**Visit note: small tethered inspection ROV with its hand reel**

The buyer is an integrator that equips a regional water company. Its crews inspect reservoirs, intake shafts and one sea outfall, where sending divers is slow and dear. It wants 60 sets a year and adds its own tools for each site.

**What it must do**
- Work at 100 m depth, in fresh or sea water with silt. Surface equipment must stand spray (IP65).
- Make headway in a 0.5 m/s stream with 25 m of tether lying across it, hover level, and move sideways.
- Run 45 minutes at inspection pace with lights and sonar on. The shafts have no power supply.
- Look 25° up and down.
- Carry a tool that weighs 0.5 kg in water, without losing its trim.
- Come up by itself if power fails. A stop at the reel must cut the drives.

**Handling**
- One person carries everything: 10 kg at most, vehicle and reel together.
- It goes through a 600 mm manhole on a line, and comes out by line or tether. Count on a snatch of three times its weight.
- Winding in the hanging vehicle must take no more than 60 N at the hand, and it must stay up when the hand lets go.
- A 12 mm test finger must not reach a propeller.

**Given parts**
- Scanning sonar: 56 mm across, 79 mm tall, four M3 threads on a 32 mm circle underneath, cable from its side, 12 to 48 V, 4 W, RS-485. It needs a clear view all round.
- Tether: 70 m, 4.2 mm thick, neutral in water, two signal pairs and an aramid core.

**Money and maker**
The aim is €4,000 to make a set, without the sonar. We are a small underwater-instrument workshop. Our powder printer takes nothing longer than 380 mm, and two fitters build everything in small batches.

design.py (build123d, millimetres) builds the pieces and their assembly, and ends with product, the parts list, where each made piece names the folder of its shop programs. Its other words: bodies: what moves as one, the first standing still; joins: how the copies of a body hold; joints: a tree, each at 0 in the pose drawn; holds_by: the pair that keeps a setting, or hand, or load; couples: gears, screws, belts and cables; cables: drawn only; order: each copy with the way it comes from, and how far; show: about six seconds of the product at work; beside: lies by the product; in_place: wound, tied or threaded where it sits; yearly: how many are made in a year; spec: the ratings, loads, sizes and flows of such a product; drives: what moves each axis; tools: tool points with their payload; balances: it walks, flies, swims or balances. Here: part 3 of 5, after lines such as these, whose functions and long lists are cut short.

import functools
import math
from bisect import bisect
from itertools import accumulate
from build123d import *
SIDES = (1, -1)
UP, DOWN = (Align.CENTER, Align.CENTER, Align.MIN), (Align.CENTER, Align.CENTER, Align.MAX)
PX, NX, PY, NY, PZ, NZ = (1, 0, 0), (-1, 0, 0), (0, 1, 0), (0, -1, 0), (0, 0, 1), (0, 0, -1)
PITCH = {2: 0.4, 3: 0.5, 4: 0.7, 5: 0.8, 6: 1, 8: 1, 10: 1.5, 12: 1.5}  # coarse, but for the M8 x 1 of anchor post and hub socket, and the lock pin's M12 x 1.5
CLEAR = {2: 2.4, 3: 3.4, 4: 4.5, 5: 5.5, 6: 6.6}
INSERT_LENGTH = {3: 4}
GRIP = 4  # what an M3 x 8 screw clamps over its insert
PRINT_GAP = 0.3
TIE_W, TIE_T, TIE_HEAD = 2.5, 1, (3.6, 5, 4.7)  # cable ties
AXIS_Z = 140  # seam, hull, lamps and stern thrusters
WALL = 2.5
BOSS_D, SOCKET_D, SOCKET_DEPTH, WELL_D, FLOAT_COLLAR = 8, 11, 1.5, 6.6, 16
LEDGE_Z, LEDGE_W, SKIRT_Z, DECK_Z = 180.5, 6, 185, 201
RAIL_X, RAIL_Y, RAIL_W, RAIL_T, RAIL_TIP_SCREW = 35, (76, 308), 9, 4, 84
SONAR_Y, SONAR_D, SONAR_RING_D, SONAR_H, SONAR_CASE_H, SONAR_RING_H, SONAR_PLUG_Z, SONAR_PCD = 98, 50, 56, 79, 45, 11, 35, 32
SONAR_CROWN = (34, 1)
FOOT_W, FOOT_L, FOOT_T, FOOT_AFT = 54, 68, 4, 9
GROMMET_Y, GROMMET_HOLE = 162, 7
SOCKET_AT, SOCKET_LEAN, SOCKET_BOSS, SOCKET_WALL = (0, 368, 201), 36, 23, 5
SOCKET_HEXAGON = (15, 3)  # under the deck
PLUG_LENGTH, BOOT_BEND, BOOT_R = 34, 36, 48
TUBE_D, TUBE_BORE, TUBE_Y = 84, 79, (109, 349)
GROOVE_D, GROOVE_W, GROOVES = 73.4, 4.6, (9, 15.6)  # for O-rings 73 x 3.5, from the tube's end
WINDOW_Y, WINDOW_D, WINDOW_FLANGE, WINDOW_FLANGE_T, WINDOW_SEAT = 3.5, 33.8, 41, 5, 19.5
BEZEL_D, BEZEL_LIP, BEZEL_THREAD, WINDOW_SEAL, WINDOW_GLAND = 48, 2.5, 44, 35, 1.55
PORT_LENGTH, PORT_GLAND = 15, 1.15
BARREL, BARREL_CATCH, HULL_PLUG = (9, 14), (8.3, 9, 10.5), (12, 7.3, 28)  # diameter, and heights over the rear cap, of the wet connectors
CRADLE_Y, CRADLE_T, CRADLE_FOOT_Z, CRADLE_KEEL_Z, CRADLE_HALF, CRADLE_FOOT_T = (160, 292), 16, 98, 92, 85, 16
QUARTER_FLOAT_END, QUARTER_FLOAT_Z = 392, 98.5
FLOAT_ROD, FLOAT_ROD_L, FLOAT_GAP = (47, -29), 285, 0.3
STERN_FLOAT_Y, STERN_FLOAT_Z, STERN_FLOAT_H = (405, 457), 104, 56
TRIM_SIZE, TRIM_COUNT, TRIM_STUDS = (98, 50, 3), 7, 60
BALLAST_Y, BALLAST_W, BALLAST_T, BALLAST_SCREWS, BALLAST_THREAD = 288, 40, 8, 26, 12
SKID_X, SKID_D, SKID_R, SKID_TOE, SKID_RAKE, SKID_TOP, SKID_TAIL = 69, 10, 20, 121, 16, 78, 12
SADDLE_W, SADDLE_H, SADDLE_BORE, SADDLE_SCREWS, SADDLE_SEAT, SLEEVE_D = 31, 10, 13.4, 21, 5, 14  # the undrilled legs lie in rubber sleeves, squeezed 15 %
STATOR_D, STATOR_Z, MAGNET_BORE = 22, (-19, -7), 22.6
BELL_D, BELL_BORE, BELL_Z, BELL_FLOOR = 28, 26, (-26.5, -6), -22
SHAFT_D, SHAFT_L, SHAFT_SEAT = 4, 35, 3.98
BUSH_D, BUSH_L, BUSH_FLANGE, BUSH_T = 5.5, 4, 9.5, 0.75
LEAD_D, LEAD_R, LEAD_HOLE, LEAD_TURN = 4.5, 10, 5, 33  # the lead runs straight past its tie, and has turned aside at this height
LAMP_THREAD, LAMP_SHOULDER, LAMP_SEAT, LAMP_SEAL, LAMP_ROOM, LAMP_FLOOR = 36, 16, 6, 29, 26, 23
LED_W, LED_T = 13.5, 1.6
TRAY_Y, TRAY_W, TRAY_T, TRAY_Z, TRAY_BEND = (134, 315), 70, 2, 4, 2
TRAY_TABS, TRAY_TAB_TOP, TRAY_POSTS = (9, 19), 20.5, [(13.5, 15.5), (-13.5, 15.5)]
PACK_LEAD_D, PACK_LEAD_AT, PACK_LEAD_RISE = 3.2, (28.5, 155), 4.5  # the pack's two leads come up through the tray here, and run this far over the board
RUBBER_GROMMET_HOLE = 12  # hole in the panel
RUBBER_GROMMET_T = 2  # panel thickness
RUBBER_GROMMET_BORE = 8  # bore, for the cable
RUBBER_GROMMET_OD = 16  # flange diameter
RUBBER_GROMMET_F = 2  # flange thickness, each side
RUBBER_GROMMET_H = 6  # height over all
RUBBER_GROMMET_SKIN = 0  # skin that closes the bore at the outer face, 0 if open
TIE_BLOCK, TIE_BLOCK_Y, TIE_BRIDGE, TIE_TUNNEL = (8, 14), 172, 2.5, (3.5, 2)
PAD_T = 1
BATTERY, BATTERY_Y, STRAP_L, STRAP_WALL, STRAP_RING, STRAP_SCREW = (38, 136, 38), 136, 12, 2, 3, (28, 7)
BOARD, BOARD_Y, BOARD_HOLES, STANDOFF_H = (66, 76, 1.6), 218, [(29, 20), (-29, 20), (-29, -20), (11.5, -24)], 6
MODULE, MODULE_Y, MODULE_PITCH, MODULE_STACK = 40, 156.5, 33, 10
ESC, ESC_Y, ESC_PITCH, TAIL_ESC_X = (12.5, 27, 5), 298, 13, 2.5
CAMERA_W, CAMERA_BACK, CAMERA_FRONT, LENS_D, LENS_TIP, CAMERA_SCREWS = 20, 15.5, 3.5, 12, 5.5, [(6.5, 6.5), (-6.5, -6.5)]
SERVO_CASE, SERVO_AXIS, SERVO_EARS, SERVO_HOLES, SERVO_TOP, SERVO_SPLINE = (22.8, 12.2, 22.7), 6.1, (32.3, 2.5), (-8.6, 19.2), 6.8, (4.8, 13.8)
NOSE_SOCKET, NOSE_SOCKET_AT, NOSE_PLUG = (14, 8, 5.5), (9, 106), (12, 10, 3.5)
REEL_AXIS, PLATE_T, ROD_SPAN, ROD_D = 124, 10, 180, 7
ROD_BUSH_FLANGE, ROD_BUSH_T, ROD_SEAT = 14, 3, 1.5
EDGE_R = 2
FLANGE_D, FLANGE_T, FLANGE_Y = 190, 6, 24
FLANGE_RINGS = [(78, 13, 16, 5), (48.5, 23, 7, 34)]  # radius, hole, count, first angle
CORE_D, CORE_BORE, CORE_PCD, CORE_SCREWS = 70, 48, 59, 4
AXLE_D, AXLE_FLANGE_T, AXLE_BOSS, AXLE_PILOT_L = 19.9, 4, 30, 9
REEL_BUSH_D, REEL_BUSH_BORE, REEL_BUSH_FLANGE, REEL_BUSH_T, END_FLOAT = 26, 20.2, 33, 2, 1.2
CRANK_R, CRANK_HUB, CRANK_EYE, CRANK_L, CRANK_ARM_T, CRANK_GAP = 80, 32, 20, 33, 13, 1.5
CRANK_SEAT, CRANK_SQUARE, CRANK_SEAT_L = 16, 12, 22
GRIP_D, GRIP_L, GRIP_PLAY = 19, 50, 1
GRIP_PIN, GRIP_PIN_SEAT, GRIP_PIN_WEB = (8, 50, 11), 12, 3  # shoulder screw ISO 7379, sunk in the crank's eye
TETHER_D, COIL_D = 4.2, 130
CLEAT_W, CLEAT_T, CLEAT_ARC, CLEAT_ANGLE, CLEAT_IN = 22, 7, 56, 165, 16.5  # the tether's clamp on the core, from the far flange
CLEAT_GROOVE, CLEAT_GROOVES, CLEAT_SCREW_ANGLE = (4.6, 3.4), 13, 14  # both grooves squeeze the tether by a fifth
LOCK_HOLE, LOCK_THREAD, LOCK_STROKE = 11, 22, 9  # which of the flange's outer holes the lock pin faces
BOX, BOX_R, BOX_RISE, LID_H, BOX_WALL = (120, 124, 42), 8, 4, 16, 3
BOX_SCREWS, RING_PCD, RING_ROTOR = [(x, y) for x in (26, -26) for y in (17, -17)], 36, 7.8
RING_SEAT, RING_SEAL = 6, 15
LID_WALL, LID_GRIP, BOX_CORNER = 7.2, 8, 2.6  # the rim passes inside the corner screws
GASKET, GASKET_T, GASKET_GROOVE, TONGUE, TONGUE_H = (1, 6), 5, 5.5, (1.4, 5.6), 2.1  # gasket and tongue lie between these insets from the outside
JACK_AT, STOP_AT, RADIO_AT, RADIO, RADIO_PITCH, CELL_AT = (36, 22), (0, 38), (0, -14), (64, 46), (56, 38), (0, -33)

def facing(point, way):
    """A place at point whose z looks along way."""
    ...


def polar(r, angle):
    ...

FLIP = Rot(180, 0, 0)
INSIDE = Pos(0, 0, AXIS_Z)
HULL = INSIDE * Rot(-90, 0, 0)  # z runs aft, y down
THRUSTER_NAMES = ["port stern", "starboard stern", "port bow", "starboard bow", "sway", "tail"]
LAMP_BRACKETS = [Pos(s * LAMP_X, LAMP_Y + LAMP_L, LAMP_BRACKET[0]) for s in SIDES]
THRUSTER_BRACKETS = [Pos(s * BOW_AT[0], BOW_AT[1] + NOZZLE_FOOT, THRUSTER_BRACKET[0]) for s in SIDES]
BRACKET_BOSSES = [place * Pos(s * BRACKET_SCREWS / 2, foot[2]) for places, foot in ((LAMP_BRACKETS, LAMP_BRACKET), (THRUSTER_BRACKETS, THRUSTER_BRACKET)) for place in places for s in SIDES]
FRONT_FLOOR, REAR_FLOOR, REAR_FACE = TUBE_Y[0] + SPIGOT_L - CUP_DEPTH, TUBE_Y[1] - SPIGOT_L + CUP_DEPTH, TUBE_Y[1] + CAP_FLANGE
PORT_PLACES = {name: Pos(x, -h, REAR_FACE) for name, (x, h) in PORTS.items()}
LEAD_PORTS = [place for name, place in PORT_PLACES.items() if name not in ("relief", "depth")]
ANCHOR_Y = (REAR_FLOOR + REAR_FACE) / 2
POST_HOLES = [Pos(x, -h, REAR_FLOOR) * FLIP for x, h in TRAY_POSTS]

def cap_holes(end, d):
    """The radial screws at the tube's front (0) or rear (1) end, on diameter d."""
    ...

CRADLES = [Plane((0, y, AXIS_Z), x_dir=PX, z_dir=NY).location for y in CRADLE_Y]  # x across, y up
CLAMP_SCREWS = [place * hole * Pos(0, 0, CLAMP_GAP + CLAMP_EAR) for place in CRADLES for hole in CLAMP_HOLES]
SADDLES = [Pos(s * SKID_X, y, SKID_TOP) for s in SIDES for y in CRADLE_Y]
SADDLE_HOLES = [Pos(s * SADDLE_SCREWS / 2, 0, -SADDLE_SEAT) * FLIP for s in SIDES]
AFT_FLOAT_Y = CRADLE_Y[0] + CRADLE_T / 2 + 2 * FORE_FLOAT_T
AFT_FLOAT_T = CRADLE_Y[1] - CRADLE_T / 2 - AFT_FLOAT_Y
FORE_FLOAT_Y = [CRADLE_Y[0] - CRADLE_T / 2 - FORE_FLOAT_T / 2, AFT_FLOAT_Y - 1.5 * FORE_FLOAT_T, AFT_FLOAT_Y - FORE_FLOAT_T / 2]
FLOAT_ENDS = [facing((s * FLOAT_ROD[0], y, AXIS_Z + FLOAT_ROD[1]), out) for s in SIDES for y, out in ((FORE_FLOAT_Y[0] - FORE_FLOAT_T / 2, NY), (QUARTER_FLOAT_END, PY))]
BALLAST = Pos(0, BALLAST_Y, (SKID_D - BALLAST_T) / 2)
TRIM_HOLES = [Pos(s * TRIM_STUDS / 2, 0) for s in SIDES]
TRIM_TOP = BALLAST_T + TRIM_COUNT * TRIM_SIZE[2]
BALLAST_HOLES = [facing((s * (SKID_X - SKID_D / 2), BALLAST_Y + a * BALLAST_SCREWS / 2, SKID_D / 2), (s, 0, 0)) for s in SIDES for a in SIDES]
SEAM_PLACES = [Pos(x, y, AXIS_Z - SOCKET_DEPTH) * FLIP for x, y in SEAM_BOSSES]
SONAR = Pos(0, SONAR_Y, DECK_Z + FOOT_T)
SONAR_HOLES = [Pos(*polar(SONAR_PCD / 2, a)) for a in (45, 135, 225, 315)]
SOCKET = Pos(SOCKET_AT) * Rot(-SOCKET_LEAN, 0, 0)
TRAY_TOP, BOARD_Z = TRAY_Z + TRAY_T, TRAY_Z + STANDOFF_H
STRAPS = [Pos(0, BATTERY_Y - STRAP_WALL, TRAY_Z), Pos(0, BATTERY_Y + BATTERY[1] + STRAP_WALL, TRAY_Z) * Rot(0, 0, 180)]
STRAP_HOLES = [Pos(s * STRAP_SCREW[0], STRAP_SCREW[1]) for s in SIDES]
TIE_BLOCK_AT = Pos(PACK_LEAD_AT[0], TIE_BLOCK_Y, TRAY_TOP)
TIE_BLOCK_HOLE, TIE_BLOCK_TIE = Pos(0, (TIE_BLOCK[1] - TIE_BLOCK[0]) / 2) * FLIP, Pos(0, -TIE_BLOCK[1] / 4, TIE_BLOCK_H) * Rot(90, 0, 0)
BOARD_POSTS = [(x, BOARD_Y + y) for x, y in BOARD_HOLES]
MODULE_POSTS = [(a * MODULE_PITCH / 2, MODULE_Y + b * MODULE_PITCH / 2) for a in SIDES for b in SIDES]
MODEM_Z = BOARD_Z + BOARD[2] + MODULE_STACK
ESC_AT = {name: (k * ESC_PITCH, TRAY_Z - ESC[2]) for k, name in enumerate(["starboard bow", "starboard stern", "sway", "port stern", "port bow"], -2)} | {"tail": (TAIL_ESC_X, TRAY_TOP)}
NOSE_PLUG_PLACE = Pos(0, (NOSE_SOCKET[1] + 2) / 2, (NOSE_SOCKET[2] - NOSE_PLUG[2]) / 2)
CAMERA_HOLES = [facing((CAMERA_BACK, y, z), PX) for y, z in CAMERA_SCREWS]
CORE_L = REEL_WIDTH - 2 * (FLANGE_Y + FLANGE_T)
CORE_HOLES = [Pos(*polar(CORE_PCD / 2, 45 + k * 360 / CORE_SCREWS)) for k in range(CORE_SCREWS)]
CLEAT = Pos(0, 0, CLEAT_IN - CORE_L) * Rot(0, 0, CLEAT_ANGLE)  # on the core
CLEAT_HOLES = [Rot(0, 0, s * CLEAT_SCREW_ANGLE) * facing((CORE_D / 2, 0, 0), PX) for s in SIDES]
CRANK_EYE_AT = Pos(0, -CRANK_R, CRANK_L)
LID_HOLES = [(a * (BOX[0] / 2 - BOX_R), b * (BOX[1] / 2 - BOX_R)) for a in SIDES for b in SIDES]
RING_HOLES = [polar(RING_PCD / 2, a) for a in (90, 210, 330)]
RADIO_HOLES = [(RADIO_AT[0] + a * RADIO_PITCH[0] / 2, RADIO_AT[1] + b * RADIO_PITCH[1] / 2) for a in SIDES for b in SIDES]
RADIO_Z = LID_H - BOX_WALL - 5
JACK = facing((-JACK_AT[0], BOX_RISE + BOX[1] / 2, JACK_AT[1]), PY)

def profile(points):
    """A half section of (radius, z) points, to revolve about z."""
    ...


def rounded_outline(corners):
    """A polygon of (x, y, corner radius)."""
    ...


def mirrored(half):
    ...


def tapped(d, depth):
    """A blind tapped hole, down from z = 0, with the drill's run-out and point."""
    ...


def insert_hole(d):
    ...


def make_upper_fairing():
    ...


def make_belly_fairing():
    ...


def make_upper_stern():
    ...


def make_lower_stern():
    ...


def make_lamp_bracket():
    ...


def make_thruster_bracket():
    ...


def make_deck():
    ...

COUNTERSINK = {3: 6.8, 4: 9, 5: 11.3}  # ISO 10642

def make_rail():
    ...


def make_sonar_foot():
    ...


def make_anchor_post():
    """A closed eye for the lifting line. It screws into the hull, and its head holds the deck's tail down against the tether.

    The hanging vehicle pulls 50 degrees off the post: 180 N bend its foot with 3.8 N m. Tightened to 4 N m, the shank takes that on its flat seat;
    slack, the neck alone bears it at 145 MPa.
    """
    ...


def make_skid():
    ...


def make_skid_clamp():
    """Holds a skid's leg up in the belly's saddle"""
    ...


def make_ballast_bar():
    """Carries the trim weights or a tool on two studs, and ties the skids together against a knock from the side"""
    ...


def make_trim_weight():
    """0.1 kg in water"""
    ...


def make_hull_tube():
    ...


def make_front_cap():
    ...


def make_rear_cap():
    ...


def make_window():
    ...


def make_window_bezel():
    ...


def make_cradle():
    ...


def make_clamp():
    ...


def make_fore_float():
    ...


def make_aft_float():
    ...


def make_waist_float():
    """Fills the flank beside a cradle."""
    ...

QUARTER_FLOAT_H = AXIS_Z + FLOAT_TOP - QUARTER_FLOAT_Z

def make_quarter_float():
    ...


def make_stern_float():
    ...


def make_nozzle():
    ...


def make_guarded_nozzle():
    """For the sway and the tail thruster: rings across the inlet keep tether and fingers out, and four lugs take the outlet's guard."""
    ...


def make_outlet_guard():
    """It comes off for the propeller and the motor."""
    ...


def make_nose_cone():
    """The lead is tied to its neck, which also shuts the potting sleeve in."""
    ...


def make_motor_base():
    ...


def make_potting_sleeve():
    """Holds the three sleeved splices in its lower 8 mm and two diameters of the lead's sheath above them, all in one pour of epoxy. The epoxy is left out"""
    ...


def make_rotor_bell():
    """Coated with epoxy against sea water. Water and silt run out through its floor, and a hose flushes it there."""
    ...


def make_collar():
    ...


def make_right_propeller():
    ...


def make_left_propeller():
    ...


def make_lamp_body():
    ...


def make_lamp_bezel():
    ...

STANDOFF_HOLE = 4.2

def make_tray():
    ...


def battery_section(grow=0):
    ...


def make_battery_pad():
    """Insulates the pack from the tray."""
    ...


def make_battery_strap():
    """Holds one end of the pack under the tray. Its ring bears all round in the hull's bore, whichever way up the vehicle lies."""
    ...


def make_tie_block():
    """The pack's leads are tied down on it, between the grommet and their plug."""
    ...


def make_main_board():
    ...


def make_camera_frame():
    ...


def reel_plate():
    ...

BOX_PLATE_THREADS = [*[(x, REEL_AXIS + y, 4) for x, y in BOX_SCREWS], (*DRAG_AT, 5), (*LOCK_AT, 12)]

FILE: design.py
def make_box_plate():
    with BuildPart() as plate:
        add(reel_plate())
        for x, z, thread in BOX_PLATE_THREADS:
            with Locations((x, z)):
                Hole(thread / 2)
    return plate.part


def make_flange():
    with BuildPart() as flange:
        Cylinder(FLANGE_D / 2, FLANGE_T, align=DOWN)
        fillet(flange.edges().group_by(Axis.Z)[0], EDGE_R)
        for r, d, count, first in FLANGE_RINGS:
            with PolarLocations(r, count, first):
                Hole(d / 2)
        Hole(CORE_BORE / 2)
        with Locations(*CORE_HOLES):
            Hole(CLEAR[4] / 2)
    return flange.part


CORE_THREAD = 12
CORE_ENDS = [end * hole for end in (Pos(), Pos(0, 0, -CORE_L) * FLIP) for hole in CORE_HOLES]


def core_bore(z, s):
    return [(CORE_BORE / 2 + 0.8, z), (CORE_BORE / 2, z + s * 0.8)]


def make_core():
    with BuildPart() as core:
        revolve(profile([(CORE_D / 2, 0), (CORE_D / 2, -CORE_L), *core_bore(-CORE_L, 1), *core_bore(0, -1)[::-1]]), Axis.Z)
        with Locations(*CORE_ENDS):
            add(tapped(4, CORE_THREAD), mode=Mode.SUBTRACT)
        with Locations(*[CLEAT * hole for hole in CLEAT_HOLES]):
            Hole(2, (CORE_D - CORE_BORE) / 2 + 1)  # M4
    return core.part


CLEAT_SEAT = CLEAT_T - 0.3  # the screws' heads lie under the turns that are wound over it


def make_tether_clamp():
    """Anchors the tether ahead of the hub's plug. It grips it twice, 55 N each time, and keeps a dead turn between, which multiplies the inner grip by five"""
    (wide, deep), r = CLEAT_GROOVE, CORE_D / 2
    with BuildPart() as clamp:
        with BuildSketch() as plan:
            Circle(r + CLEAT_T)
            Circle(r, mode=Mode.SUBTRACT)
            Polygon((0, 0), *[polar(CORE_D, s * CLEAT_ARC / 2) for s in SIDES[::-1]], align=None, mode=Mode.INTERSECT)
            fillet(plan.vertices().group_by(Axis.X)[-1], 3)
        extrude(amount=CLEAT_W / 2, both=True)
        chamfer([edge for edge in clamp.edges().filter_by(Plane.XY) if edge.center().X > r + CLEAT_T - 1], 0.8)
        with BuildSketch(Plane.XZ):
            with Locations((r, 0)):
                with GridLocations(0, CLEAT_GROOVES, 1, 2):
                    SlotOverall(2 * deep, wide)
        revolve(axis=Axis.Z, mode=Mode.SUBTRACT)
        with Locations(*[hole * Pos(0, 0, CLEAT_SEAT) for hole in CLEAT_HOLES]):
            CounterSinkHole(CLEAR[4] / 2, COUNTERSINK[4] / 2, CLEAT_T + 1, 90)
    return clamp.part


AXLE_SHOULDER = FLANGE_Y - PLATE_T - REEL_BUSH_T - END_FLOAT / 2
AXLE_PILOT = CORE_BORE / 2 - 0.1
AXLE = [(AXLE_PILOT - 0.8, -AXLE_PILOT_L), (AXLE_PILOT, 0.8 - AXLE_PILOT_L), (AXLE_PILOT, 0), (CORE_D / 2, 0), (CORE_D / 2, AXLE_FLANGE_T - 0.5), (CORE_D / 2 - 0.5, AXLE_FLANGE_T), (AXLE_BOSS / 2, AXLE_FLANGE_T), (AXLE_BOSS / 2, AXLE_SHOULDER), (AXLE_D / 2, AXLE_SHOULDER)]
CRANK_SHOULDER = FLANGE_Y + 1
CRANK_AXLE_END = CRANK_SHOULDER + CRANK_SEAT_L
CRANK_AXLE = [*AXLE, (AXLE_D / 2, CRANK_SHOULDER - 0.5), (AXLE_D / 2 - 0.5, CRANK_SHOULDER), (CRANK_SEAT / 2, CRANK_SHOULDER), (CRANK_SEAT / 2, CRANK_AXLE_END - 1), (CRANK_SEAT / 2 - 1, CRANK_AXLE_END)]
RING_AXLE_END = FLANGE_Y - 1.5
RING_AXLE = [*AXLE[:4], (CORE_D / 2, AXLE_SHOULDER - 0.5), (CORE_D / 2 - 0.5, AXLE_SHOULDER), AXLE[-1], (AXLE_D / 2, RING_AXLE_END - 1), (AXLE_D / 2 - 1, RING_AXLE_END)]
RING_AXLE_BORE, RING_AXLE_FLOOR, COUPLING_SEAT, CORE_SCREW_WELL, HUB_THREAD = 8, -1.5, (11, 7), 8, 9
HUB_ANGLE = FLANGE_RINGS[1][3] + 360 / FLANGE_RINGS[1][2]  # by one of the flange's large holes
HUB_SOCKET = Rot(0, 0, HUB_ANGLE) * Plane((CORE_D / 2, 0, AXLE_SHOULDER / 2), x_dir=NZ, z_dir=PX).location  # x toward the drum
HUB_ELBOW, HUB_OUTLET = 14.5, 8
TAIL_R, TAIL_ANGLE = CORE_D / 2 + HUB_ELBOW - 0.5, 180 - HUB_ANGLE - CLEAT_ANGLE  # where the tether comes through the flange, from its clamp
CRANK_THREAD = 14


def make_crank_axle():
    with BuildPart() as axle:
        revolve(profile([(0, -AXLE_PILOT_L), *CRANK_AXLE, (0, CRANK_AXLE_END)]), Axis.Z)
        with BuildSketch(Plane.XY.offset(CRANK_SHOULDER + 1)):
            Circle(CRANK_SEAT)
            Rectangle(CRANK_SQUARE, CRANK_SQUARE, mode=Mode.SUBTRACT)
        extrude(amount=CRANK_SEAT_L, mode=Mode.SUBTRACT)
        with Locations((0, 0, CRANK_AXLE_END)):
            add(tapped(6, CRANK_THREAD), mode=Mode.SUBTRACT)
        with Locations(*CORE_HOLES):
            Hole(CLEAR[4] / 2)
    return axle.part


def make_ring_axle():
    """The tether plugs into the side of its hub, where a hand reaches between flange and plate; the slip ring's wires come through the bore"""
    bore = [(RING_AXLE_BORE / 2, RING_AXLE_END), (RING_AXLE_BORE / 2, RING_AXLE_FLOOR + 0.3 * RING_AXLE_BORE), (0, RING_AXLE_FLOOR)]
    with BuildPart() as axle:
        revolve(profile([(0, -AXLE_PILOT_L), *RING_AXLE, *bore]), Axis.Z)
        with Locations((0, 0, RING_AXLE_END)):
            Hole(COUPLING_SEAT[0] / 2, COUPLING_SEAT[1])
        with Locations(HUB_SOCKET):
            Hole((8 - PITCH[8]) / 2, CORE_D / 2)
            Hole(4, HUB_THREAD)  # M8 x 1
        with Locations(*[Pos(0, 0, AXLE_SHOULDER) * hole for hole in CORE_HOLES]):
            CounterBoreHole(CLEAR[4] / 2, CORE_SCREW_WELL / 2, AXLE_SHOULDER - AXLE_FLANGE_T)
    return axle.part


REEL_BUSH_SEAT = REEL_BUSH_D + 0.1  # its flange keeps it captive between plate and axle
REEL_BUSH = [(REEL_BUSH_FLANGE / 2, -REEL_BUSH_T), (REEL_BUSH_FLANGE / 2, 0), (REEL_BUSH_SEAT / 2, 0), (REEL_BUSH_SEAT / 2, PLATE_T - 1.5), (REEL_BUSH_SEAT / 2 - 0.5, PLATE_T - 0.5)]


def make_reel_bush():
    with BuildPart() as bush:
        revolve(profile([(REEL_BUSH_BORE / 2, -REEL_BUSH_T), *REEL_BUSH, (REEL_BUSH_BORE / 2, PLATE_T - 0.5)]), Axis.Z)
    return bush.part


ROD_BUSH_D, ROD_BUSH_BORE = ROD_D + 0.1, 4.3  # tight in the plate; the rod lies loose in a seat of the same size
ROD_BUSH = [(ROD_BUSH_FLANGE / 2, -ROD_BUSH_T), (ROD_BUSH_FLANGE / 2, 0), (ROD_BUSH_D / 2, 0), (ROD_BUSH_D / 2, PLATE_T - 0.6), (ROD_BUSH_D / 2 - 0.3, PLATE_T)]


def make_rod_bush():
    """Runs through the plate, so that the rod's screw clamps steel on steel and the plate only bears on its flange and flank"""
    with BuildPart() as bush:
        revolve(profile([(ROD_BUSH_BORE / 2, -ROD_BUSH_T), *ROD_BUSH, (ROD_BUSH_BORE / 2, PLATE_T)]), Axis.Z)
        with Locations((0, 0, -ROD_BUSH_T)):
            Hole(ROD_BUSH_D / 2, ROD_SEAT)
    return bush.part


ROD_L = ROD_SPAN - 2 * (ROD_BUSH_T - ROD_SEAT)
TIE_ROD = [(ROD_D / 2 - 0.4, 0), (ROD_D / 2, 0.4), (ROD_D / 2, ROD_L - 0.4), (ROD_D / 2 - 0.4, ROD_L)]
ROD_THREAD = 9


def make_tie_rod():
    with BuildPart() as rod:
        revolve(profile([(0, 0), *TIE_ROD, (0, ROD_L)]), Axis.Z)
        with Locations(FLIP, Pos(0, 0, ROD_L)):
            add(tapped(4, ROD_THREAD), mode=Mode.SUBTRACT)
    return rod.part


CRANK_SOCKET = CRANK_AXLE_END - FLANGE_Y - CRANK_GAP  # its floor bears on the axle's end
CRANK_WEB, CRANK_WELL = CRANK_SOCKET + 3.5, 12.6


def make_crank():
    with BuildPart() as crank:
        with BuildSketch(Plane.XY.offset(CRANK_L)):
            Circle(CRANK_HUB / 2)
            with Locations((0, -CRANK_R)):
                Circle(CRANK_EYE / 2)
            lean = math.degrees(math.asin((CRANK_HUB - CRANK_EYE) / 2 / CRANK_R))
            (a, b), (c, d) = polar(CRANK_HUB / 2, -lean), polar(CRANK_EYE / 2, -lean)
            Polygon(*mirrored([(a, b), (c, d - CRANK_R)]), align=None)
        extrude(amount=-CRANK_ARM_T)
        fillet(crank.edges().group_by(Axis.Z)[-1], 3)
        Cylinder(CRANK_HUB / 2 - 0.5, CRANK_L - CRANK_ARM_T, align=UP)
        with BuildSketch():
            Circle((CRANK_SEAT + PRINT_GAP) / 2)
            Rectangle(CRANK_SQUARE + PRINT_GAP, CRANK_SQUARE + PRINT_GAP, mode=Mode.INTERSECT)
        extrude(amount=CRANK_SOCKET, mode=Mode.SUBTRACT)
        Cylinder((CRANK_SEAT + PRINT_GAP) / 2, 1.5, align=UP, mode=Mode.SUBTRACT)
        with Locations((0, 0, CRANK_L)):
            CounterBoreHole(CLEAR[6] / 2, CRANK_WELL / 2, CRANK_L - CRANK_WEB)
        with Locations(CRANK_EYE_AT):
            with Locations((0, 0, -CRANK_ARM_T)):
                Cylinder(CRANK_EYE / 2 - 0.5, GRIP_PIN_SEAT + GRIP_PIN_WEB - CRANK_ARM_T, align=DOWN)
            CounterBoreHole(3.15, GRIP_PIN[0] / 2 + 0.1, GRIP_PIN_SEAT)
    return crank.part


GRIP_OUTSIDE = [(GRIP_D / 2 - 2.5, 0), (GRIP_D / 2 - 2, 0.5), (GRIP_D / 2, GRIP_L - 12), (GRIP_D / 2, GRIP_L - 1.5), (GRIP_D / 2 - 1.5, GRIP_L)]
GRIP_JOURNAL = GRIP_PIN[1] - GRIP_PIN_SEAT - GRIP_PLAY
GRIP_BORE = [(GRIP_PIN[0] / 2 + 0.1, 0), (GRIP_PIN[0] / 2 + 0.1, GRIP_JOURNAL), (6.75, GRIP_JOURNAL), (6.75, GRIP_L)]


def make_grip():
    with BuildPart() as grip:
        revolve(profile(GRIP_OUTSIDE + GRIP_BORE[::-1]), Axis.Z)
    return grip.part


def box_plan(inset):
    """The outline at an inset from the outside; it passes inside the corner screws."""
    (x, y), bite, r = LID_HOLES[0], BOX_CORNER + inset, LID_WALL + 0.5 - inset
    corner = [(BOX[0] / 2 - inset, y - bite, r), (x - bite, y - bite, bite), (x - bite, BOX[1] / 2 - inset, r)]
    return rounded_outline(mirrored([(u, -v, radius) for u, v, radius in corner[::-1]] + corner))


def box_band(insets):
    with BuildSketch() as band:
        add(box_plan(insets[0]))
        add(box_plan(insets[1]), mode=Mode.SUBTRACT)
    return band.sketch


def box_shell(depth, wall):
    with BuildPart() as shell:
        with BuildSketch():
            RectangleRounded(*BOX[:2], BOX_R)
        extrude(amount=depth)
        fillet(shell.edges().group_by(Axis.Z)[0], 2)
        extrude(Pos(0, 0, BOX_WALL) * box_plan(wall), amount=depth, dir=PZ, mode=Mode.SUBTRACT)
    return shell.part

def make_surface_box():
    with BuildPart() as box:
        with Locations((0, BOX_RISE)):
            add(box_shell(BOX[2], BOX_WALL))
            with Locations(*[(x, y, BOX[2]) for x, y in LID_HOLES]):
                add(insert_hole(3), mode=Mode.SUBTRACT)
        extrude(Pos(0, BOX_RISE, BOX[2] - BOX_WALL) * box_band(TONGUE), amount=BOX_WALL + TONGUE_H, dir=PZ)  # the tongue locates the lid and presses into its gasket
        Cylinder(RING_PCD / 2 + 4, RING_SEAT, align=UP)  # the slip ring's seat, with the groove for its O-ring
        Hole(RING_ROTOR / 2 + 2, RING_SEAT + 1)
        with BuildSketch(Plane.XY.offset(RING_SEAT)):
            Circle(RING_SEAL / 2 + 2.1)
            Circle(RING_SEAL / 2, mode=Mode.SUBTRACT)
        extrude(amount=-PORT_GLAND, mode=Mode.SUBTRACT)
        with Locations(*BOX_SCREWS):
            Hole(CLEAR[4] / 2, BOX_WALL + 1)
        with Locations(*[(x, y, RING_SEAT) for x, y in RING_HOLES]):
            add(insert_hole(3), mode=Mode.SUBTRACT)
        with Locations(JACK):
            Hole(4.15, BOX_WALL + 1)  # M8 charging socket
    return box.part


def make_lid_gasket():
    """Soft closed-cell EPDM sponge. The box's tongue presses it in by a third when the lid seats, with 25 N a screw, under which the lid stays flat"""
    with BuildPart() as gasket:
        extrude(box_band(GASKET), amount=GASKET_T, dir=PZ)
    return gasket.part


def make_box_lid():
    with BuildPart() as lid:
        with Locations(Pos(0, 0, LID_H) * FLIP):
            add(box_shell(LID_H, LID_WALL))
        extrude(box_band(GASKET), amount=GASKET_GROOVE, dir=PZ, mode=Mode.SUBTRACT)
        with Locations(*[(x, y, LID_H) for x, y in LID_HOLES]):
            CounterBoreHole(CLEAR[3] / 2, WELL_D / 2, LID_H - LID_GRIP)
        with Locations(*[Pos(x, y, RADIO_Z) * FLIP for x, y in RADIO_HOLES]):
            Cylinder(BOSS_D / 2, LID_H - RADIO_Z - 1, align=DOWN)
            add(insert_hole(3), mode=Mode.SUBTRACT)
        with Locations((*STOP_AT, LID_H)):
            Hole(8.1, BOX_WALL + 1)  # 16 mm panel button
    return lid.part


# Bought parts

@functools.cache
def make_screw(standard, d, length):
    """ISO 4762 cap, ISO 7380 button or ISO 10642 countersunk screw, the shank toward -z."""
    r, tip = d / 2, 0.7 * PITCH[d]
    head = {
        4762: [(r, 0), ({2: 1.9, 3: 2.75, 4: 3.5, 6: 5}.get(d), 0), ({2: 1.9, 3: 2.75, 4: 3.5, 6: 5}.get(d), d), (0, d)],
        7380: [(r, 0), (0.95 * d, 0), (0.95 * d, 0.08 * d), (0.75 * d, 0.35 * d), (0.38 * d, 0.55 * d), (0, 0.55 * d)],
        10642: [(r, -0.62 * d), (1.12 * d, 0), (0, 0)],
    }[standard]
    with BuildPart() as screw:
        revolve(profile([(0, -length), (r - tip, -length), (r, tip - length), *head]), Axis.Z)
        with BuildSketch(Plane.XY.offset(head[-1][1])):
            RegularPolygon(0.4 * d if standard == 4762 else 0.32 * d, 6, major_radius=False)
        extrude(amount=-0.35 * d, mode=Mode.SUBTRACT)
    return screw.part


@functools.cache
def make_sleeve(outer, bore, z0, z1):
    """Inserts, washers, rods, pins and clinch standoffs."""
    with BuildPart() as sleeve:
        revolve(profile([(bore / 2, z0), (outer / 2, z0), (outer / 2, z1), (bore / 2, z1)]), Axis.Z)
    return sleeve.part


def make_insert(d):
    return make_sleeve(d + 1, d, -INSERT_LENGTH[d], 0)


@functools.cache
def make_nut(d, flats, height):
    with BuildPart() as nut:
        with BuildSketch():
            RegularPolygon(flats / 2, 6, major_radius=False)
            Circle(d / 2, mode=Mode.SUBTRACT)
        extrude(amount=height)
    return nut.part


def make_lock_nut(d, flats, hexagon, height):
    collar = 0.47 * flats
    with BuildPart() as nut:
        add(make_nut(d, flats, hexagon))
        revolve(profile([(d / 2, hexagon), (collar, hexagon), (collar, height - 0.5), (collar - 0.5, height), (d / 2, height)]), Axis.Z)
    return nut.part


@functools.cache
def make_standoff(length):
    """M3 male-female hexagon standoff."""
    with BuildPart() as standoff:
        with BuildSketch():
            RegularPolygon(2.75, 6, major_radius=False)
        extrude(amount=length)
        Cylinder(1.5, 6, align=DOWN)
        with Locations((0, 0, length)):
            Hole(1.5, 6)
    return standoff.part


@functools.cache
def make_o_ring(bore, cord):
    with BuildPart() as ring:
        Torus((bore + cord) / 2, cord / 2)
    return ring.part


def make_tapping_screw():
    with BuildPart() as screw:
        revolve(profile([(0, -9.5), (0.2, -9.5), (1.1, -7.7), (1.1, 0), (2.1, 0), (2.1, 1.1), (1.4, 1.8), (0, 1.8)]), Axis.Z)
    return screw.part


def make_thruster_bush():
    with BuildPart() as bush:
        bore, low = SHAFT_D / 2 + 0.03, BUSH_T - BUSH_L
        revolve(profile([(bore, low), (BUSH_D / 2 - 0.3, low), (BUSH_D / 2, low + 0.5), (BUSH_D / 2, 0), (BUSH_FLANGE / 2, 0), (BUSH_FLANGE / 2, BUSH_T), (bore, BUSH_T)]), Axis.Z)
    return bush.part


def make_stator():
    with BuildPart() as stator:
        with BuildSketch(Plane.XY.offset(STATOR_Z[0])):
            Circle(STATOR_D / 2)
            with PolarLocations(STATOR_D / 2 - 2, 9, 20):
                Rectangle(6, 1.2, mode=Mode.SUBTRACT)
            Circle(4, mode=Mode.SUBTRACT)
        extrude(amount=STATOR_Z[1] - STATOR_Z[0])
    return stator.part


def make_magnet_ring():
    with BuildPart() as ring:
        with BuildSketch(Plane.XY.offset(STATOR_Z[0])):
            Circle(BELL_BORE / 2 - 0.05)  # room for the bell's coat and the glue
            Circle(MAGNET_BORE / 2, mode=Mode.SUBTRACT)
            with PolarLocations(MAGNET_BORE / 2, 12):
                Rectangle(2, 0.8, mode=Mode.SUBTRACT)
        extrude(amount=STATOR_Z[1] - STATOR_Z[0])
    return ring.part


def port_fitting(thread, length, bore, top):
    """What screws into a port: thread, head with the groove for its face seal, hexagon. The epoxy that fills the bore round the lead is left out"""
    r = thread / 2
    with BuildPart() as fitting:
        revolve(profile([(bore / 2, -length), (r, -length), (r, 0), (r + 0.5, 0), (r + 0.5, PORT_GLAND), (r + 2.5, PORT_GLAND), (r + 2.5, 0), (r + 3, 0), (r + 3, 3), (r - 0.5, 3), (r - 0.5, top - 1), (r - 1.2, top), (bore / 2, top)]), Axis.Z)
        with BuildSketch(Plane.XY.offset(3)):
            RegularPolygon(r + 1, 6, major_radius=False)
            Circle(r - 1, mode=Mode.SUBTRACT)
        extrude(amount=4)
    return fitting.part


def make_lamp_penetrator():
    return port_fitting(6, 7, 3.2, 8)


def make_hull_socket():
    """Its barrel has the groove for the plug's latch; key and pins are left out"""
    with BuildPart() as socket:
        add(port_fitting(10, PORT_LENGTH, 0, BARREL[1]))
        add(make_sleeve(BARREL[0] + 1, *BARREL_CATCH), mode=Mode.SUBTRACT)
    return socket.part


def make_hull_plug():
    (d, mouth, tail), (barrel, floor), (catch, low, high) = HULL_PLUG, BARREL, BARREL_CATCH
    bore = [(0, floor), (barrel / 2, floor), (barrel / 2, high), (catch / 2, high), (catch / 2, low + 0.6), (barrel / 2, low), (barrel / 2, mouth)]
    with BuildPart() as plug:
        revolve(profile([(d / 2, mouth), (d / 2, tail - 9), (d / 2 - 2.5, tail), (0, tail), *bore]), Axis.Z)
    return plug.part


def make_relief_valve():
    """The poppet and its spring are left out"""
    with BuildPart() as valve:
        add(port_fitting(10, PORT_LENGTH, 0, 16))
        with Locations(facing((0, 0, 11), PX)):
            Cylinder(1.5, 10, mode=Mode.SUBTRACT)  # outlets
    return valve.part


def make_depth_sensor():
    with BuildPart() as sensor:
        add(port_fitting(10, REAR_FACE - REAR_FLOOR, 0, 9))
        with Locations((0, 0, 9)):
            Hole(1.5, 3)
    return sensor.part


def make_led():
    with BuildPart() as led:
        with Locations((0, 0, LAMP_FLOOR)):
            Box(LED_W, LED_W, LED_T, align=DOWN)
            Cylinder(3.5, LED_T + 1.5, align=DOWN)
    return led.part


def make_reflector():
    mouth, rim, throat = LAMP_ROOM / 2 - 0.1, LAMP_SEAT + 0.4, LAMP_FLOOR - LED_T
    with BuildPart() as reflector:
        with BuildSketch(Plane.XZ):
            with BuildLine():
                bowl = ThreePointArc((mouth - 0.6, rim), (9.6, 14.5), (4, throat))
                back = ThreePointArc((mouth, LAMP_SEAT + 2), (10.2, 15.2), (5, throat))
                Polyline(bowl @ 0, (mouth, rim), back @ 0)
                Line(bowl @ 1, back @ 1)
            make_face()
        revolve(axis=Axis.Z)
    return reflector.part


def make_sonar_case():
    with BuildPart() as case:
        Cylinder(SONAR_D / 2, SONAR_CASE_H, align=UP)
        chamfer(case.edges().group_by(Axis.Z)[0], 1.5)
        with Locations(facing((0, 0, SONAR_PLUG_Z), NY)):
            Cylinder(7, SONAR_D / 2 + 5, align=UP)  # blanked auxiliary socket
        with Locations(facing((0, 0, SONAR_PLUG_Z), PY)):
            Cylinder(5, SONAR_D / 2 + 9, align=UP)
        with Locations((0, 0, SONAR_CASE_H)):
            Hole(3.05, 12)
        with Locations(*SONAR_HOLES):
            Hole(1.5, 7)
    return case.part


def make_sonar_boot():
    ring, crown, rise = SONAR_CASE_H + SONAR_RING_H, SONAR_CROWN[0] / 2, SONAR_CROWN[1]
    top = SONAR_H - rise
    with BuildPart() as boot:
        with BuildSketch(Plane.XZ):
            add(rounded_outline([(SONAR_D / 2 - 3, SONAR_CASE_H, 0), (SONAR_RING_D / 2, SONAR_CASE_H, 1), (SONAR_RING_D / 2, ring, 1.5), (SONAR_D / 2, ring + 1, 0), (SONAR_D / 2, top, 3), (crown + rise, top, 0), (crown, SONAR_H, 0), (0, SONAR_H, 0), (0, SONAR_H - 3, 0), (SONAR_D / 2 - 3, SONAR_H - 3, 0)]))
        revolve(axis=Axis.Z)
    return boot.part


def make_sonar_head():
    """The transducer that scans inside the boot"""
    with BuildPart() as head:
        with Locations((0, 0, SONAR_CASE_H - 12)):
            Cylinder(3, 24, align=UP)
        with Locations((0, 0, SONAR_CASE_H + 0.2)):
            Cylinder(10, 3, align=UP)
        with Locations((0, -2, SONAR_H - 14)):
            Box(36, 10, 16)
    return head.part


SONAR_PLUG = SONAR * Plane((0, SONAR_D / 2 + 1, SONAR_PLUG_Z), x_dir=PX, z_dir=PY).location  # z aft, y down


def make_sonar_plug():
    with BuildPart() as plug:
        Cylinder(7.5, 16, align=UP)
        with Locations((0, 0, 16)):
            Cylinder(6, 13, align=UP)
        fillet(plug.edges().group_by(Axis.Z)[-1], 4)
        with Locations(facing((0, 0, 24), (0, 0.8, 0.6))):
            Cone(4.5, 3, 11, align=UP)
        Cylinder(5, 8.5, align=UP, mode=Mode.SUBTRACT)
    return plug.part


def make_grommet():
    with BuildPart() as grommet:
        revolve(profile([(2.1, -WALL - 1), (4.5, -WALL - 1), (4.5, -WALL), (GROMMET_HOLE / 2, -WALL), (GROMMET_HOLE / 2, 0), (5, 0), (4, 1.5), (2.1, 1.5)]), Axis.Z)
    return grommet.part


def make_rubber_grommet_grommet():
    with BuildPart() as grommet:
        with Locations((0, 0, RUBBER_GROMMET_F / 2), (0, 0, -RUBBER_GROMMET_T - RUBBER_GROMMET_F / 2)):
            Cylinder(RUBBER_GROMMET_OD / 2, RUBBER_GROMMET_F)
        fillet(grommet.edges(), 0.4 * RUBBER_GROMMET_F)
        with Locations((0, 0, -RUBBER_GROMMET_T / 2)):
            Cylinder(RUBBER_GROMMET_HOLE / 2, RUBBER_GROMMET_T)  # the groove that the panel sits in
        with Locations((0, 0, RUBBER_GROMMET_F - RUBBER_GROMMET_SKIN)):
            Cylinder(RUBBER_GROMMET_BORE / 2, RUBBER_GROMMET_H - RUBBER_GROMMET_SKIN, align=(Align.CENTER, Align.CENTER, Align.MAX), mode=Mode.SUBTRACT)
        rims = grommet.edges().filter_by(GeomType.CIRCLE).filter_by(lambda e: abs(e.radius - RUBBER_GROMMET_BORE / 2) < 0.01).sort_by(Axis.Z)
        fillet(rims[:1] if RUBBER_GROMMET_SKIN else rims, 0.2 * RUBBER_GROMMET_F)
    return grommet.part


def cable_tie(bundle, head):
    """Drawn tight round the bundle, and cut off at its head; the teeth are left out"""
    with BuildPart() as tie:
        with BuildSketch():
            add(bundle)
            offset(amount=TIE_T)
            add(bundle, mode=Mode.SUBTRACT)
        extrude(amount=TIE_W / 2, both=True)
        with Locations(head * Pos((TIE_HEAD[0] + TIE_T) / 2, 0)):
            Box(*TIE_HEAD)
    return tie.part


def make_motor_tie():
    neck = LEAD_R - LEAD_D / 2
    touch = math.degrees(math.acos((neck - LEAD_D / 2) / LEAD_R))
    (a, b), (c, d) = polar(neck, touch), polar(LEAD_D / 2, touch)
    with BuildSketch() as bundle:
        with BuildLine():
            lead = ThreePointArc((LEAD_R + c, -d), (LEAD_R + LEAD_D / 2, 0), (LEAD_R + c, d))
            cone = ThreePointArc((a, b), (-neck, 0), (a, -b))
            Line(lead @ 1, cone @ 0)
            Line(cone @ 1, lead @ 0)
        make_face()
    return cable_tie(bundle.sketch, Pos(-neck, 0) * Rot(0, 0, 180))


def make_battery_tie():
    half = TIE_BLOCK[0] / 2
    return cable_tie(rounded_outline(mirrored([(half, -TIE_BRIDGE, 0), (half, PACK_LEAD_D, 2.2)])), Pos(0, PACK_LEAD_D) * Rot(0, 0, 90))


def make_tether_socket():
    with BuildPart() as socket:
        revolve(profile([(0, -14), (5, -14), (5, -SOCKET_WALL), (6, -SOCKET_WALL), (6, 11), (0, 11)]), Axis.Z)
        with BuildSketch(Plane.XY.offset(-SOCKET_WALL)):
            RegularPolygon(SOCKET_HEXAGON[0] / 2, 6, major_radius=False)
        extrude(amount=-SOCKET_HEXAGON[1])
    return socket.part


BOOT_END = Pos(0, BOOT_R, PLUG_LENGTH) * Rot(-BOOT_BEND, 0, 0) * Pos(0, -BOOT_R, 0)


def make_tether_plug():
    with BuildPart() as plug:
        revolve(profile([(6, 3.5), (7.5, 3.5), (8, 4), (8, 15), (7, 16), (7, 25), (8, 26), (8, 31), (6, PLUG_LENGTH), (0, PLUG_LENGTH), (0, 11), (6, 11)]), Axis.Z)
        for k, r in enumerate((6, 5.8, 5, 3.5)):
            with BuildSketch(Pos(0, BOOT_R, PLUG_LENGTH) * Rot(-BOOT_BEND * k / 3, 0, 0) * Pos(0, -BOOT_R, 0)):
                Circle(r - 0.3)
        loft()
    return plug.part


def make_battery():
    with BuildPart() as pack:
        extrude(battery_section(), amount=BATTERY[1], dir=PY)
    return pack.part


def make_block(size):
    with BuildPart() as block:
        Box(*size, align=UP)
    return block.part


def make_nose_socket():
    with BuildPart() as socket:
        Box(*NOSE_SOCKET, align=UP)
        with Locations(NOSE_PLUG_PLACE):
            Box(NOSE_PLUG[0] - 0.08, *NOSE_PLUG[1:], align=UP, mode=Mode.SUBTRACT)  # its cheeks grip the plug
    return socket.part


def module(size, holes, chips):
    """A bought circuit board with its larger parts (x, y, length, width, height)."""
    with BuildPart() as board:
        with BuildSketch():
            RectangleRounded(*size, 2)
            with Locations(*holes):
                Circle(1.6, mode=Mode.SUBTRACT)
        extrude(amount=BOARD[2])
        for x, y, *chip in chips:
            with Locations((x, y, BOARD[2])):
                Box(*chip, align=UP)
    return board.part


def make_computer():
    return module((MODULE, MODULE), [(x, y - MODULE_Y) for x, y in MODULE_POSTS], [(0, 0, 16, 16, 4), (0, 17, 16, 5, 4), (0, -17, 16, 5, 4), (-17, 0, 5, 12, 4)])


def make_modem():
    return module((MODULE, MODULE), [(x, y - MODULE_Y) for x, y in MODULE_POSTS], [(-6, -2, 12, 12, 2), (8, 0, 10, 12, 6), (0, 17, 16, 5, 4), (-17, 0, 5, 12, 4)])


def make_surface_radio():
    return module(RADIO, [(x - RADIO_AT[0], y - RADIO_AT[1]) for x, y in RADIO_HOLES], [(-10, 0, 24, 18, 3), (16, 0, 12, 14, 7), (0, 19, 30, 6, 5), (0, -19, 30, 6, 5)])


def make_camera():
    with BuildPart() as camera:
        with Locations(((CAMERA_BACK + CAMERA_FRONT) / 2, 0)):
            Box(CAMERA_BACK - CAMERA_FRONT, CAMERA_W, CAMERA_W)
        with Locations(facing((CAMERA_FRONT, 0, 0), NX)):
            Cylinder(LENS_D / 2, CAMERA_FRONT + LENS_TIP, align=UP)
        with Locations(*CAMERA_HOLES):
            Hole(1, 5)
    return camera.part


def make_servo_case():
    middle = SERVO_CASE[0] / 2 - SERVO_AXIS
    with BuildPart() as case:
        with Locations((middle, 0, SERVO_TOP)):
            Box(*SERVO_CASE, align=DOWN)
        with Locations((middle, 0)):
            Box(SERVO_EARS[0], SERVO_CASE[1], SERVO_EARS[1], align=UP)
        with Locations(*[(x, 0) for x in SERVO_HOLES]):
            Hole(1.15, 3)
        with Locations((0, 0, SERVO_TOP)):
            Cylinder(5.8, 4, align=UP)
            with Locations((0, 0, 4)):
                Hole(SERVO_SPLINE[0] / 2 + 0.05, 2)
    return case.part


def make_servo_output():
    """The spline is drawn over its teeth"""
    with BuildPart() as output:
        with Locations((0, 0, SERVO_SPLINE[1])):
            Cylinder(SERVO_SPLINE[0] / 2, 5, align=DOWN)
            Hole(1, 4)
    return output.part


def make_tether_coil():
    """70 m of tether as it lies on the drum, its outer turns crossing a little; one solid for all its turns but the first"""
    turns = round(CORE_L / TETHER_D)
    step = (CORE_L - 0.4) / turns
    lay = [COIL_D / 2 - TETHER_D / 2 + 1.5 * math.sin(1.1 * k) * math.sin(0.37 * k + 1) for k in range(turns + 1)]
    with BuildPart() as coil:
        with BuildSketch(Plane.XZ):
            with BuildLine():
                for k in range(turns):
                    z = -0.2 - k * step
                    ThreePointArc((lay[k], z), ((lay[k] + lay[k + 1]) / 2 + 0.4 * TETHER_D, z - step / 2), (lay[k + 1], z - step))
                Polyline((lay[0], -0.2), (CORE_D / 2, -0.2), (CORE_D / 2, 0.2 - CORE_L), (lay[-1], 0.2 - CORE_L))
            make_face()
        revolve(axis=Axis.Z)
        with Locations(CLEAT):  # room for the clamp and the dead turn, and for the tail that comes down to them
            Cylinder(CORE_D / 2 + CLEAT_T + PRINT_GAP, CLEAT_W + 1, mode=Mode.SUBTRACT)
            with Locations(Pos(0, 0, TETHER_D - CLEAT_GROOVES / 2) * Rot(0, 0, TAIL_ANGLE) * Pos(CORE_D / 2, TAIL_R / 4)):
                Box(2 * (TAIL_R + TETHER_D) - CORE_D, TAIL_R - CORE_D / 4, CLEAT_IN, align=DOWN, mode=Mode.SUBTRACT)
    return coil.part


def make_slip_ring_case():
    with BuildPart() as case:
        Cylinder(22, 2.5, align=UP)
        Cylinder(11, 22, align=UP)
        Hole(RING_ROTOR / 2 + 0.05, 10)
        with Locations(*RING_HOLES):
            Hole(CLEAR[3] / 2, 3)
    return case.part


def make_shoulder_screw():
    d, length, tail = GRIP_PIN
    with BuildPart() as screw:
        revolve(profile([(0, -tail), (3, -tail), (3, 0), (d / 2, 0), (d / 2, length), (6.5, length), (6.5, length + 5.5), (0, length + 5.5)]), Axis.Z)
        with BuildSketch(Plane.XY.offset(length + 5.5)):
            RegularPolygon(2, 6, major_radius=False)
        extrude(amount=-3.3, mode=Mode.SUBTRACT)
    return screw.part


def make_drag_screw():
    with BuildPart() as screw:
        revolve(profile([(0, 0), (2, 0), (2.5, 0.5), (2.5, 30), (9, 30), (9, 37), (8, 38), (0, 38)]), Axis.Z)
        with PolarLocations(9.3, 12):
            Cylinder(1, 40, align=UP, mode=Mode.SUBTRACT)
    return screw.part


def make_stop_button():
    with BuildPart() as button:
        revolve(profile([(0, -22), (6, -22), (6, -12), (8, -12), (8, 0), (9.5, 0), (9.5, 3), (6, 3), (6, 7), (11, 7), (10, 11), (0, 12)]), Axis.Z)
    return button.part


def make_charging_socket():
    with BuildPart() as socket:
        revolve(profile([(0, -13), (3.25, -13), (3.25, -8), (4, -8), (4, 0), (5, 0), (5, 2), (2.8, 2), (2.8, -7), (1, -7), (1, 0), (0, 0)]), Axis.Z)
    return socket.part


def make_hub_socket():
    with BuildPart() as socket:
        revolve(profile([(0, -7), (4, -7), (4, 8.5), (0, 8.5)]), Axis.Z)
        with BuildSketch():
            RegularPolygon(5, 6, major_radius=False, rotation=30)
        extrude(amount=2.5)
    return socket.part


def make_hub_plug():
    with BuildPart() as plug:
        revolve(profile([(4, 3), (5, 3), (5, 11), (4.5, 11), (4.5, HUB_ELBOW + 2), (2.5, HUB_ELBOW + 4.5), (0, HUB_ELBOW + 4.5), (0, 8.5), (4, 8.5)]), Axis.Z)
        with Locations(facing((0, 0, HUB_ELBOW - 0.5), PX)):
            Cylinder(2.7, HUB_OUTLET, align=UP)
    return plug.part


def make_lock_body():
    with BuildPart() as body:
        add(make_sleeve(12, 6.1, -LOCK_THREAD, 0))
        add(make_nut(6.1, 14, 7))
    return body.part


def make_lock_pin():
    """Drawn back and resting; let go, it enters one of the flange's holes."""
    knob = 7 + LOCK_STROKE
    with BuildPart() as pin:
        revolve(profile([(0, -LOCK_THREAD), (2.5, -LOCK_THREAD), (3, 0.5 - LOCK_THREAD), (3, knob), (7, knob), (7, knob + 12), (12.5, knob + 17), (12.5, knob + 21), (9, knob + 24), (0, knob + 24)]), Axis.Z)
    return pin.part


def make_crank_cap():
    with BuildPart() as cap:
        revolve(profile([(0, 0), (5.3, 0), (5.3, -4), (CRANK_WELL / 2, -4), (6.5, -3), (6.5, 0), (8, 0), (7, 1), (0, 1)]), Axis.Z)
    return cap.part


if __name__ == "__main__":
    insert, screw_m3x6, screw_m3x8 = make_insert(3), make_screw(7380, 3, 6), make_screw(7380, 3, 8)
    nozzle, nose_cone, motor_base, rotor_bell, collar = make_nozzle(), make_nose_cone(), make_motor_base(), make_rotor_bell(), make_collar()
    stator, magnet_ring, thruster_bush, potting_sleeve, motor_tie = make_stator(), make_magnet_ring(), make_thruster_bush(), make_potting_sleeve(), make_motor_tie()
    guarded_nozzle, outlet_guard = make_guarded_nozzle(), make_outlet_guard()
    right_propeller, left_propeller = make_right_propeller(), make_left_propeller()
    lamp_body, lamp_bezel, led, reflector, lamp_penetrator = make_lamp_body(), make_lamp_bezel(), make_led(), make_reflector(), make_lamp_penetrator()
    rail, skid, cradle, clamp, fore_float, aft_float = make_rail(), make_skid(), make_cradle(), make_clamp(), make_fore_float(), make_aft_float()
    hull_socket, hull_plug, strap, flange, reel_bush, tie_rod = make_hull_socket(), make_hull_plug(), make_battery_strap(), make_flange(), make_reel_bush(), make_tie_rod()
    waist_float, stern_float, skid_clamp, trim_weight, rod_bush = make_waist_float(), make_stern_float(), make_skid_clamp(), make_trim_weight(), make_rod_bush()
    lamp_bracket, thruster_bracket, quarter_float = make_lamp_bracket(), make_thruster_bracket(), make_quarter_float()
    flank = lambda s, y: Plane((0, y, AXIS_Z), x_dir=(s, 0, 0), z_dir=(0, -s, 0)).location
    level = lambda s, z: Pos(0, 0, z) * Rot(0, 90 - 90 * s, 0)
    assembly = Compound(children=[
        Pos() * make_belly_fairing(),  # Belly fairing-1
        Pos() * make_upper_fairing(),  # Upper fairing-1
        *[place * lamp_bracket for place in LAMP_BRACKETS],  # Lamp bracket
        *[place * thruster_bracket for place in THRUSTER_BRACKETS],  # Thruster bracket
        *[place * insert for place in BRACKET_BOSSES],  # Bracket insert
        *[place * Pos(0, 0, GRIP) * screw_m3x8 for place in BRACKET_BOSSES],  # Bracket screw
        Pos() * make_lower_stern(),  # Lower stern-1
        Pos() * make_upper_stern(),  # Upper stern-1
        *[place * insert for place in SEAM_PLACES],  # Seam insert
        *[place * Pos(0, 0, GRIP) * screw_m3x8 for place in SEAM_PLACES],  # Seam screw
        Pos() * make_deck(),  # Deck-1
        *[Pos(s * RAIL_X, 0, DECK_Z) * rail for s in SIDES],  # Rail
        *[Pos(s * RAIL_X, RAIL_TIP_SCREW, DECK_Z) * insert for s in SIDES],  # Rail insert
        *[Pos(s * RAIL_X, RAIL_TIP_SCREW, DECK_Z + RAIL_T) * screw_m3x8 for s in SIDES],  # Rail tip screw
        *[Pos(s * RAIL_X, CRADLE_Y[0], DECK_Z + RAIL_T) * make_screw(10642, 3, 20) for s in SIDES],  # Rail screw
        *[Pos(s * RAIL_X, CRADLE_Y[1], DECK_Z + RAIL_T) * make_screw(7380, 3, 20) for s in SIDES],  # Rail end screw
        Pos(0, SONAR_Y, DECK_Z) * make_sonar_foot(),  # Sonar foot-1
        SONAR * make_sonar_case(),  # Sonar case-1
        SONAR * make_sonar_boot(),  # Sonar boot-1
        SONAR * make_sonar_head(),  # Sonar head-1
        SONAR_PLUG * make_sonar_plug(),  # Sonar plug-1
        *[SONAR * hole * Pos(0, 0, -FOOT_T - WALL) * FLIP * make_screw(7380, 3, 12) for hole in SONAR_HOLES],  # Sonar screw
        Pos(0, GROMMET_Y, DECK_Z) * make_grommet(),  # Grommet-1
        Pos(0, ANCHOR_Y, DECK_Z) * make_anchor_post(),  # Anchor post-1
        SOCKET * make_tether_socket(),  # Tether socket-1
        SOCKET * make_nut(12, 15, 3),  # Socket nut-1
        SOCKET * make_tether_plug(),  # Tether plug-1
        *[Pos(s * SKID_X, 0) * skid for s in SIDES],  # Skid
        *[place * Rot(90, 0, 0) * make_sleeve(SLEEVE_D, SKID_D - 0.5, -CRADLE_T / 2, CRADLE_T / 2) for place in SADDLES],  # Skid sleeve
        *[place * skid_clamp for place in SADDLES],  # Skid clamp
        *[place * hole * make_screw(4762, 4, 35) for place in SADDLES for hole in SADDLE_HOLES],  # Skid bolt
        BALLAST * make_ballast_bar(),  # Ballast bar-1
        *[place * Pos(0, 0, SKID_D) * make_screw(7380, 4, 20) for place in BALLAST_HOLES],  # Ballast screw
        *[BALLAST * Pos(0, 0, BALLAST_T + k * TRIM_SIZE[2]) * trim_weight for k in range(TRIM_COUNT)],  # Trim weight
        *[BALLAST * hole * FLIP * make_screw(10642, 5, 45) for hole in TRIM_HOLES],  # Trim screw
        *[BALLAST * hole * Pos(0, 0, TRIM_TOP) * make_sleeve(10, 5.3, 0, 1) for hole in TRIM_HOLES],  # Trim washer
        *[BALLAST * hole * Pos(0, 0, TRIM_TOP + 1) * make_lock_nut(5, 8, 4.7, 6.2) for hole in TRIM_HOLES],  # Trim nut
        HULL * make_hull_tube(),  # Hull tube-1
        HULL * make_front_cap(),  # Front cap-1
        HULL * make_rear_cap(),  # Rear cap-1
        *[HULL * Pos(0, 0, TUBE_Y[end] + SIDES[end] * (g + GROOVE_W / 2)) * make_o_ring(73, 3.5) for end in (0, 1) for g in GROOVES],  # Cap O-ring
        *[HULL * place * screw_m3x8 for end in (0, 1) for place in cap_holes(end, TUBE_D)],  # Cap screw
        HULL * make_window(),  # Window-1
        HULL * make_window_bezel(),  # Window bezel-1
        HULL * Pos(0, 0, WINDOW_SEAT + WINDOW_GLAND / 2) * make_o_ring(WINDOW_SEAL, 2),  # Window O-ring-1
        *[HULL * place * hull_socket for place in LEAD_PORTS],  # Hull socket
        *[HULL * place * hull_plug for place in LEAD_PORTS],  # Hull plug
        HULL * PORT_PLACES["relief"] * make_relief_valve(),  # Relief valve-1
        HULL * PORT_PLACES["depth"] * make_depth_sensor(),  # Depth sensor-1
        *[HULL * place * Pos(0, 0, PORT_GLAND / 2) * make_o_ring(11, 1.5) for place in PORT_PLACES.values()],  # Port O-ring
        *[place * cradle for place in CRADLES],  # Cradle
        *[place * clamp for place in CRADLES],  # Clamp
        *[place * make_screw(4762, 4, 20) for place in CLAMP_SCREWS],  # Clamp screw
        *[flank(s, y) * fore_float for s in SIDES for y in FORE_FLOAT_Y],  # Fore float
        *[flank(s, AFT_FLOAT_Y + AFT_FLOAT_T / 2) * aft_float for s in SIDES],  # Aft float
        *[flank(s, y) * waist_float for s in SIDES for y in CRADLE_Y],  # Waist float
        *[level(s, QUARTER_FLOAT_Z + QUARTER_FLOAT_H / 2) * quarter_float for s in SIDES],  # Quarter float
        *[level(s, STERN_FLOAT_Z + STERN_FLOAT_H / 2) * stern_float for s in SIDES],  # Stern float
        *[place * Pos(0, 0, 8) * make_sleeve(4, 0, -FLOAT_ROD_L, 0) for place in FLOAT_ENDS[::2]],  # Float rod
        *[place * make_sleeve(12, 4.3, 0, 1) for place in FLOAT_ENDS],  # Float washer
        *[place * Pos(0, 0, 1) * make_lock_nut(4, 7, 3.2, 5) for place in FLOAT_ENDS],  # Float nut
        INSIDE * make_tray(),  # Tray-1
        *[HULL * place * make_standoff(REAR_FLOOR - TRAY_Y[1]) for place in POST_HOLES],  # Tray post
        *[INSIDE * facing((x, TRAY_Y[1] - TRAY_T, h), NY) * screw_m3x6 for x, h in TRAY_POSTS],  # Tray screw
        *[INSIDE * Pos(x, y, TRAY_Z) * make_sleeve(STANDOFF_HOLE, 3, 0, STANDOFF_H) for x, y in BOARD_POSTS + MODULE_POSTS],  # Clinch standoff
        INSIDE * Pos(0, BATTERY_Y, TRAY_Z - PAD_T) * make_battery_pad(),  # Battery pad-1
        INSIDE * Pos(0, BATTERY_Y, TRAY_Z) * make_battery(),  # Battery-1

        *[INSIDE * place * strap for place in STRAPS],  # Battery strap
        *[INSIDE * place * hole * insert for place in STRAPS for hole in STRAP_HOLES],  # Strap insert
        *[INSIDE * place * hole * Pos(0, 0, TRAY_T) * screw_m3x6 for place in STRAPS for hole in STRAP_HOLES],  # Strap screw
        INSIDE * Pos(*PACK_LEAD_AT, TRAY_TOP) * make_rubber_grommet_grommet(),  # Tray grommet-1
        INSIDE * TIE_BLOCK_AT * make_tie_block(),  # Tie block-1
        INSIDE * TIE_BLOCK_AT * TIE_BLOCK_HOLE * insert,  # Tie block insert-1
        INSIDE * TIE_BLOCK_AT * TIE_BLOCK_HOLE * Pos(0, 0, TRAY_T) * screw_m3x6,  # Tie block screw-1
        INSIDE * TIE_BLOCK_AT * TIE_BLOCK_TIE * make_battery_tie(),  # Battery tie-1
        INSIDE * Pos(0, BOARD_Y, BOARD_Z) * make_main_board(),  # Main board-1
        *[INSIDE * Pos(x, y, BOARD_Z + BOARD[2]) * screw_m3x6 for x, y in BOARD_POSTS],  # Board screw
        INSIDE * Pos(0, MODULE_Y, BOARD_Z) * make_computer(),  # Computer-1
        *[INSIDE * Pos(x, y, BOARD_Z + BOARD[2]) * make_standoff(MODULE_STACK) for x, y in MODULE_POSTS],  # Modem post
        INSIDE * Pos(0, MODULE_Y, MODEM_Z) * make_modem(),  # Tether modem-1
        *[INSIDE * Pos(x, y, MODEM_Z + BOARD[2]) * screw_m3x6 for x, y in MODULE_POSTS],  # Modem screw
        *[INSIDE * Pos(ESC_AT[name][0], ESC_Y, ESC_AT[name][1]) * make_block(ESC) for name in THRUSTER_NAMES],  # Speed controller
        INSIDE * STRAPS[1] * Pos(0, -1.5, -41) * make_block((12, 3, 6)),  # Leak probe-1
        INSIDE * make_camera_frame(),  # Camera frame-1
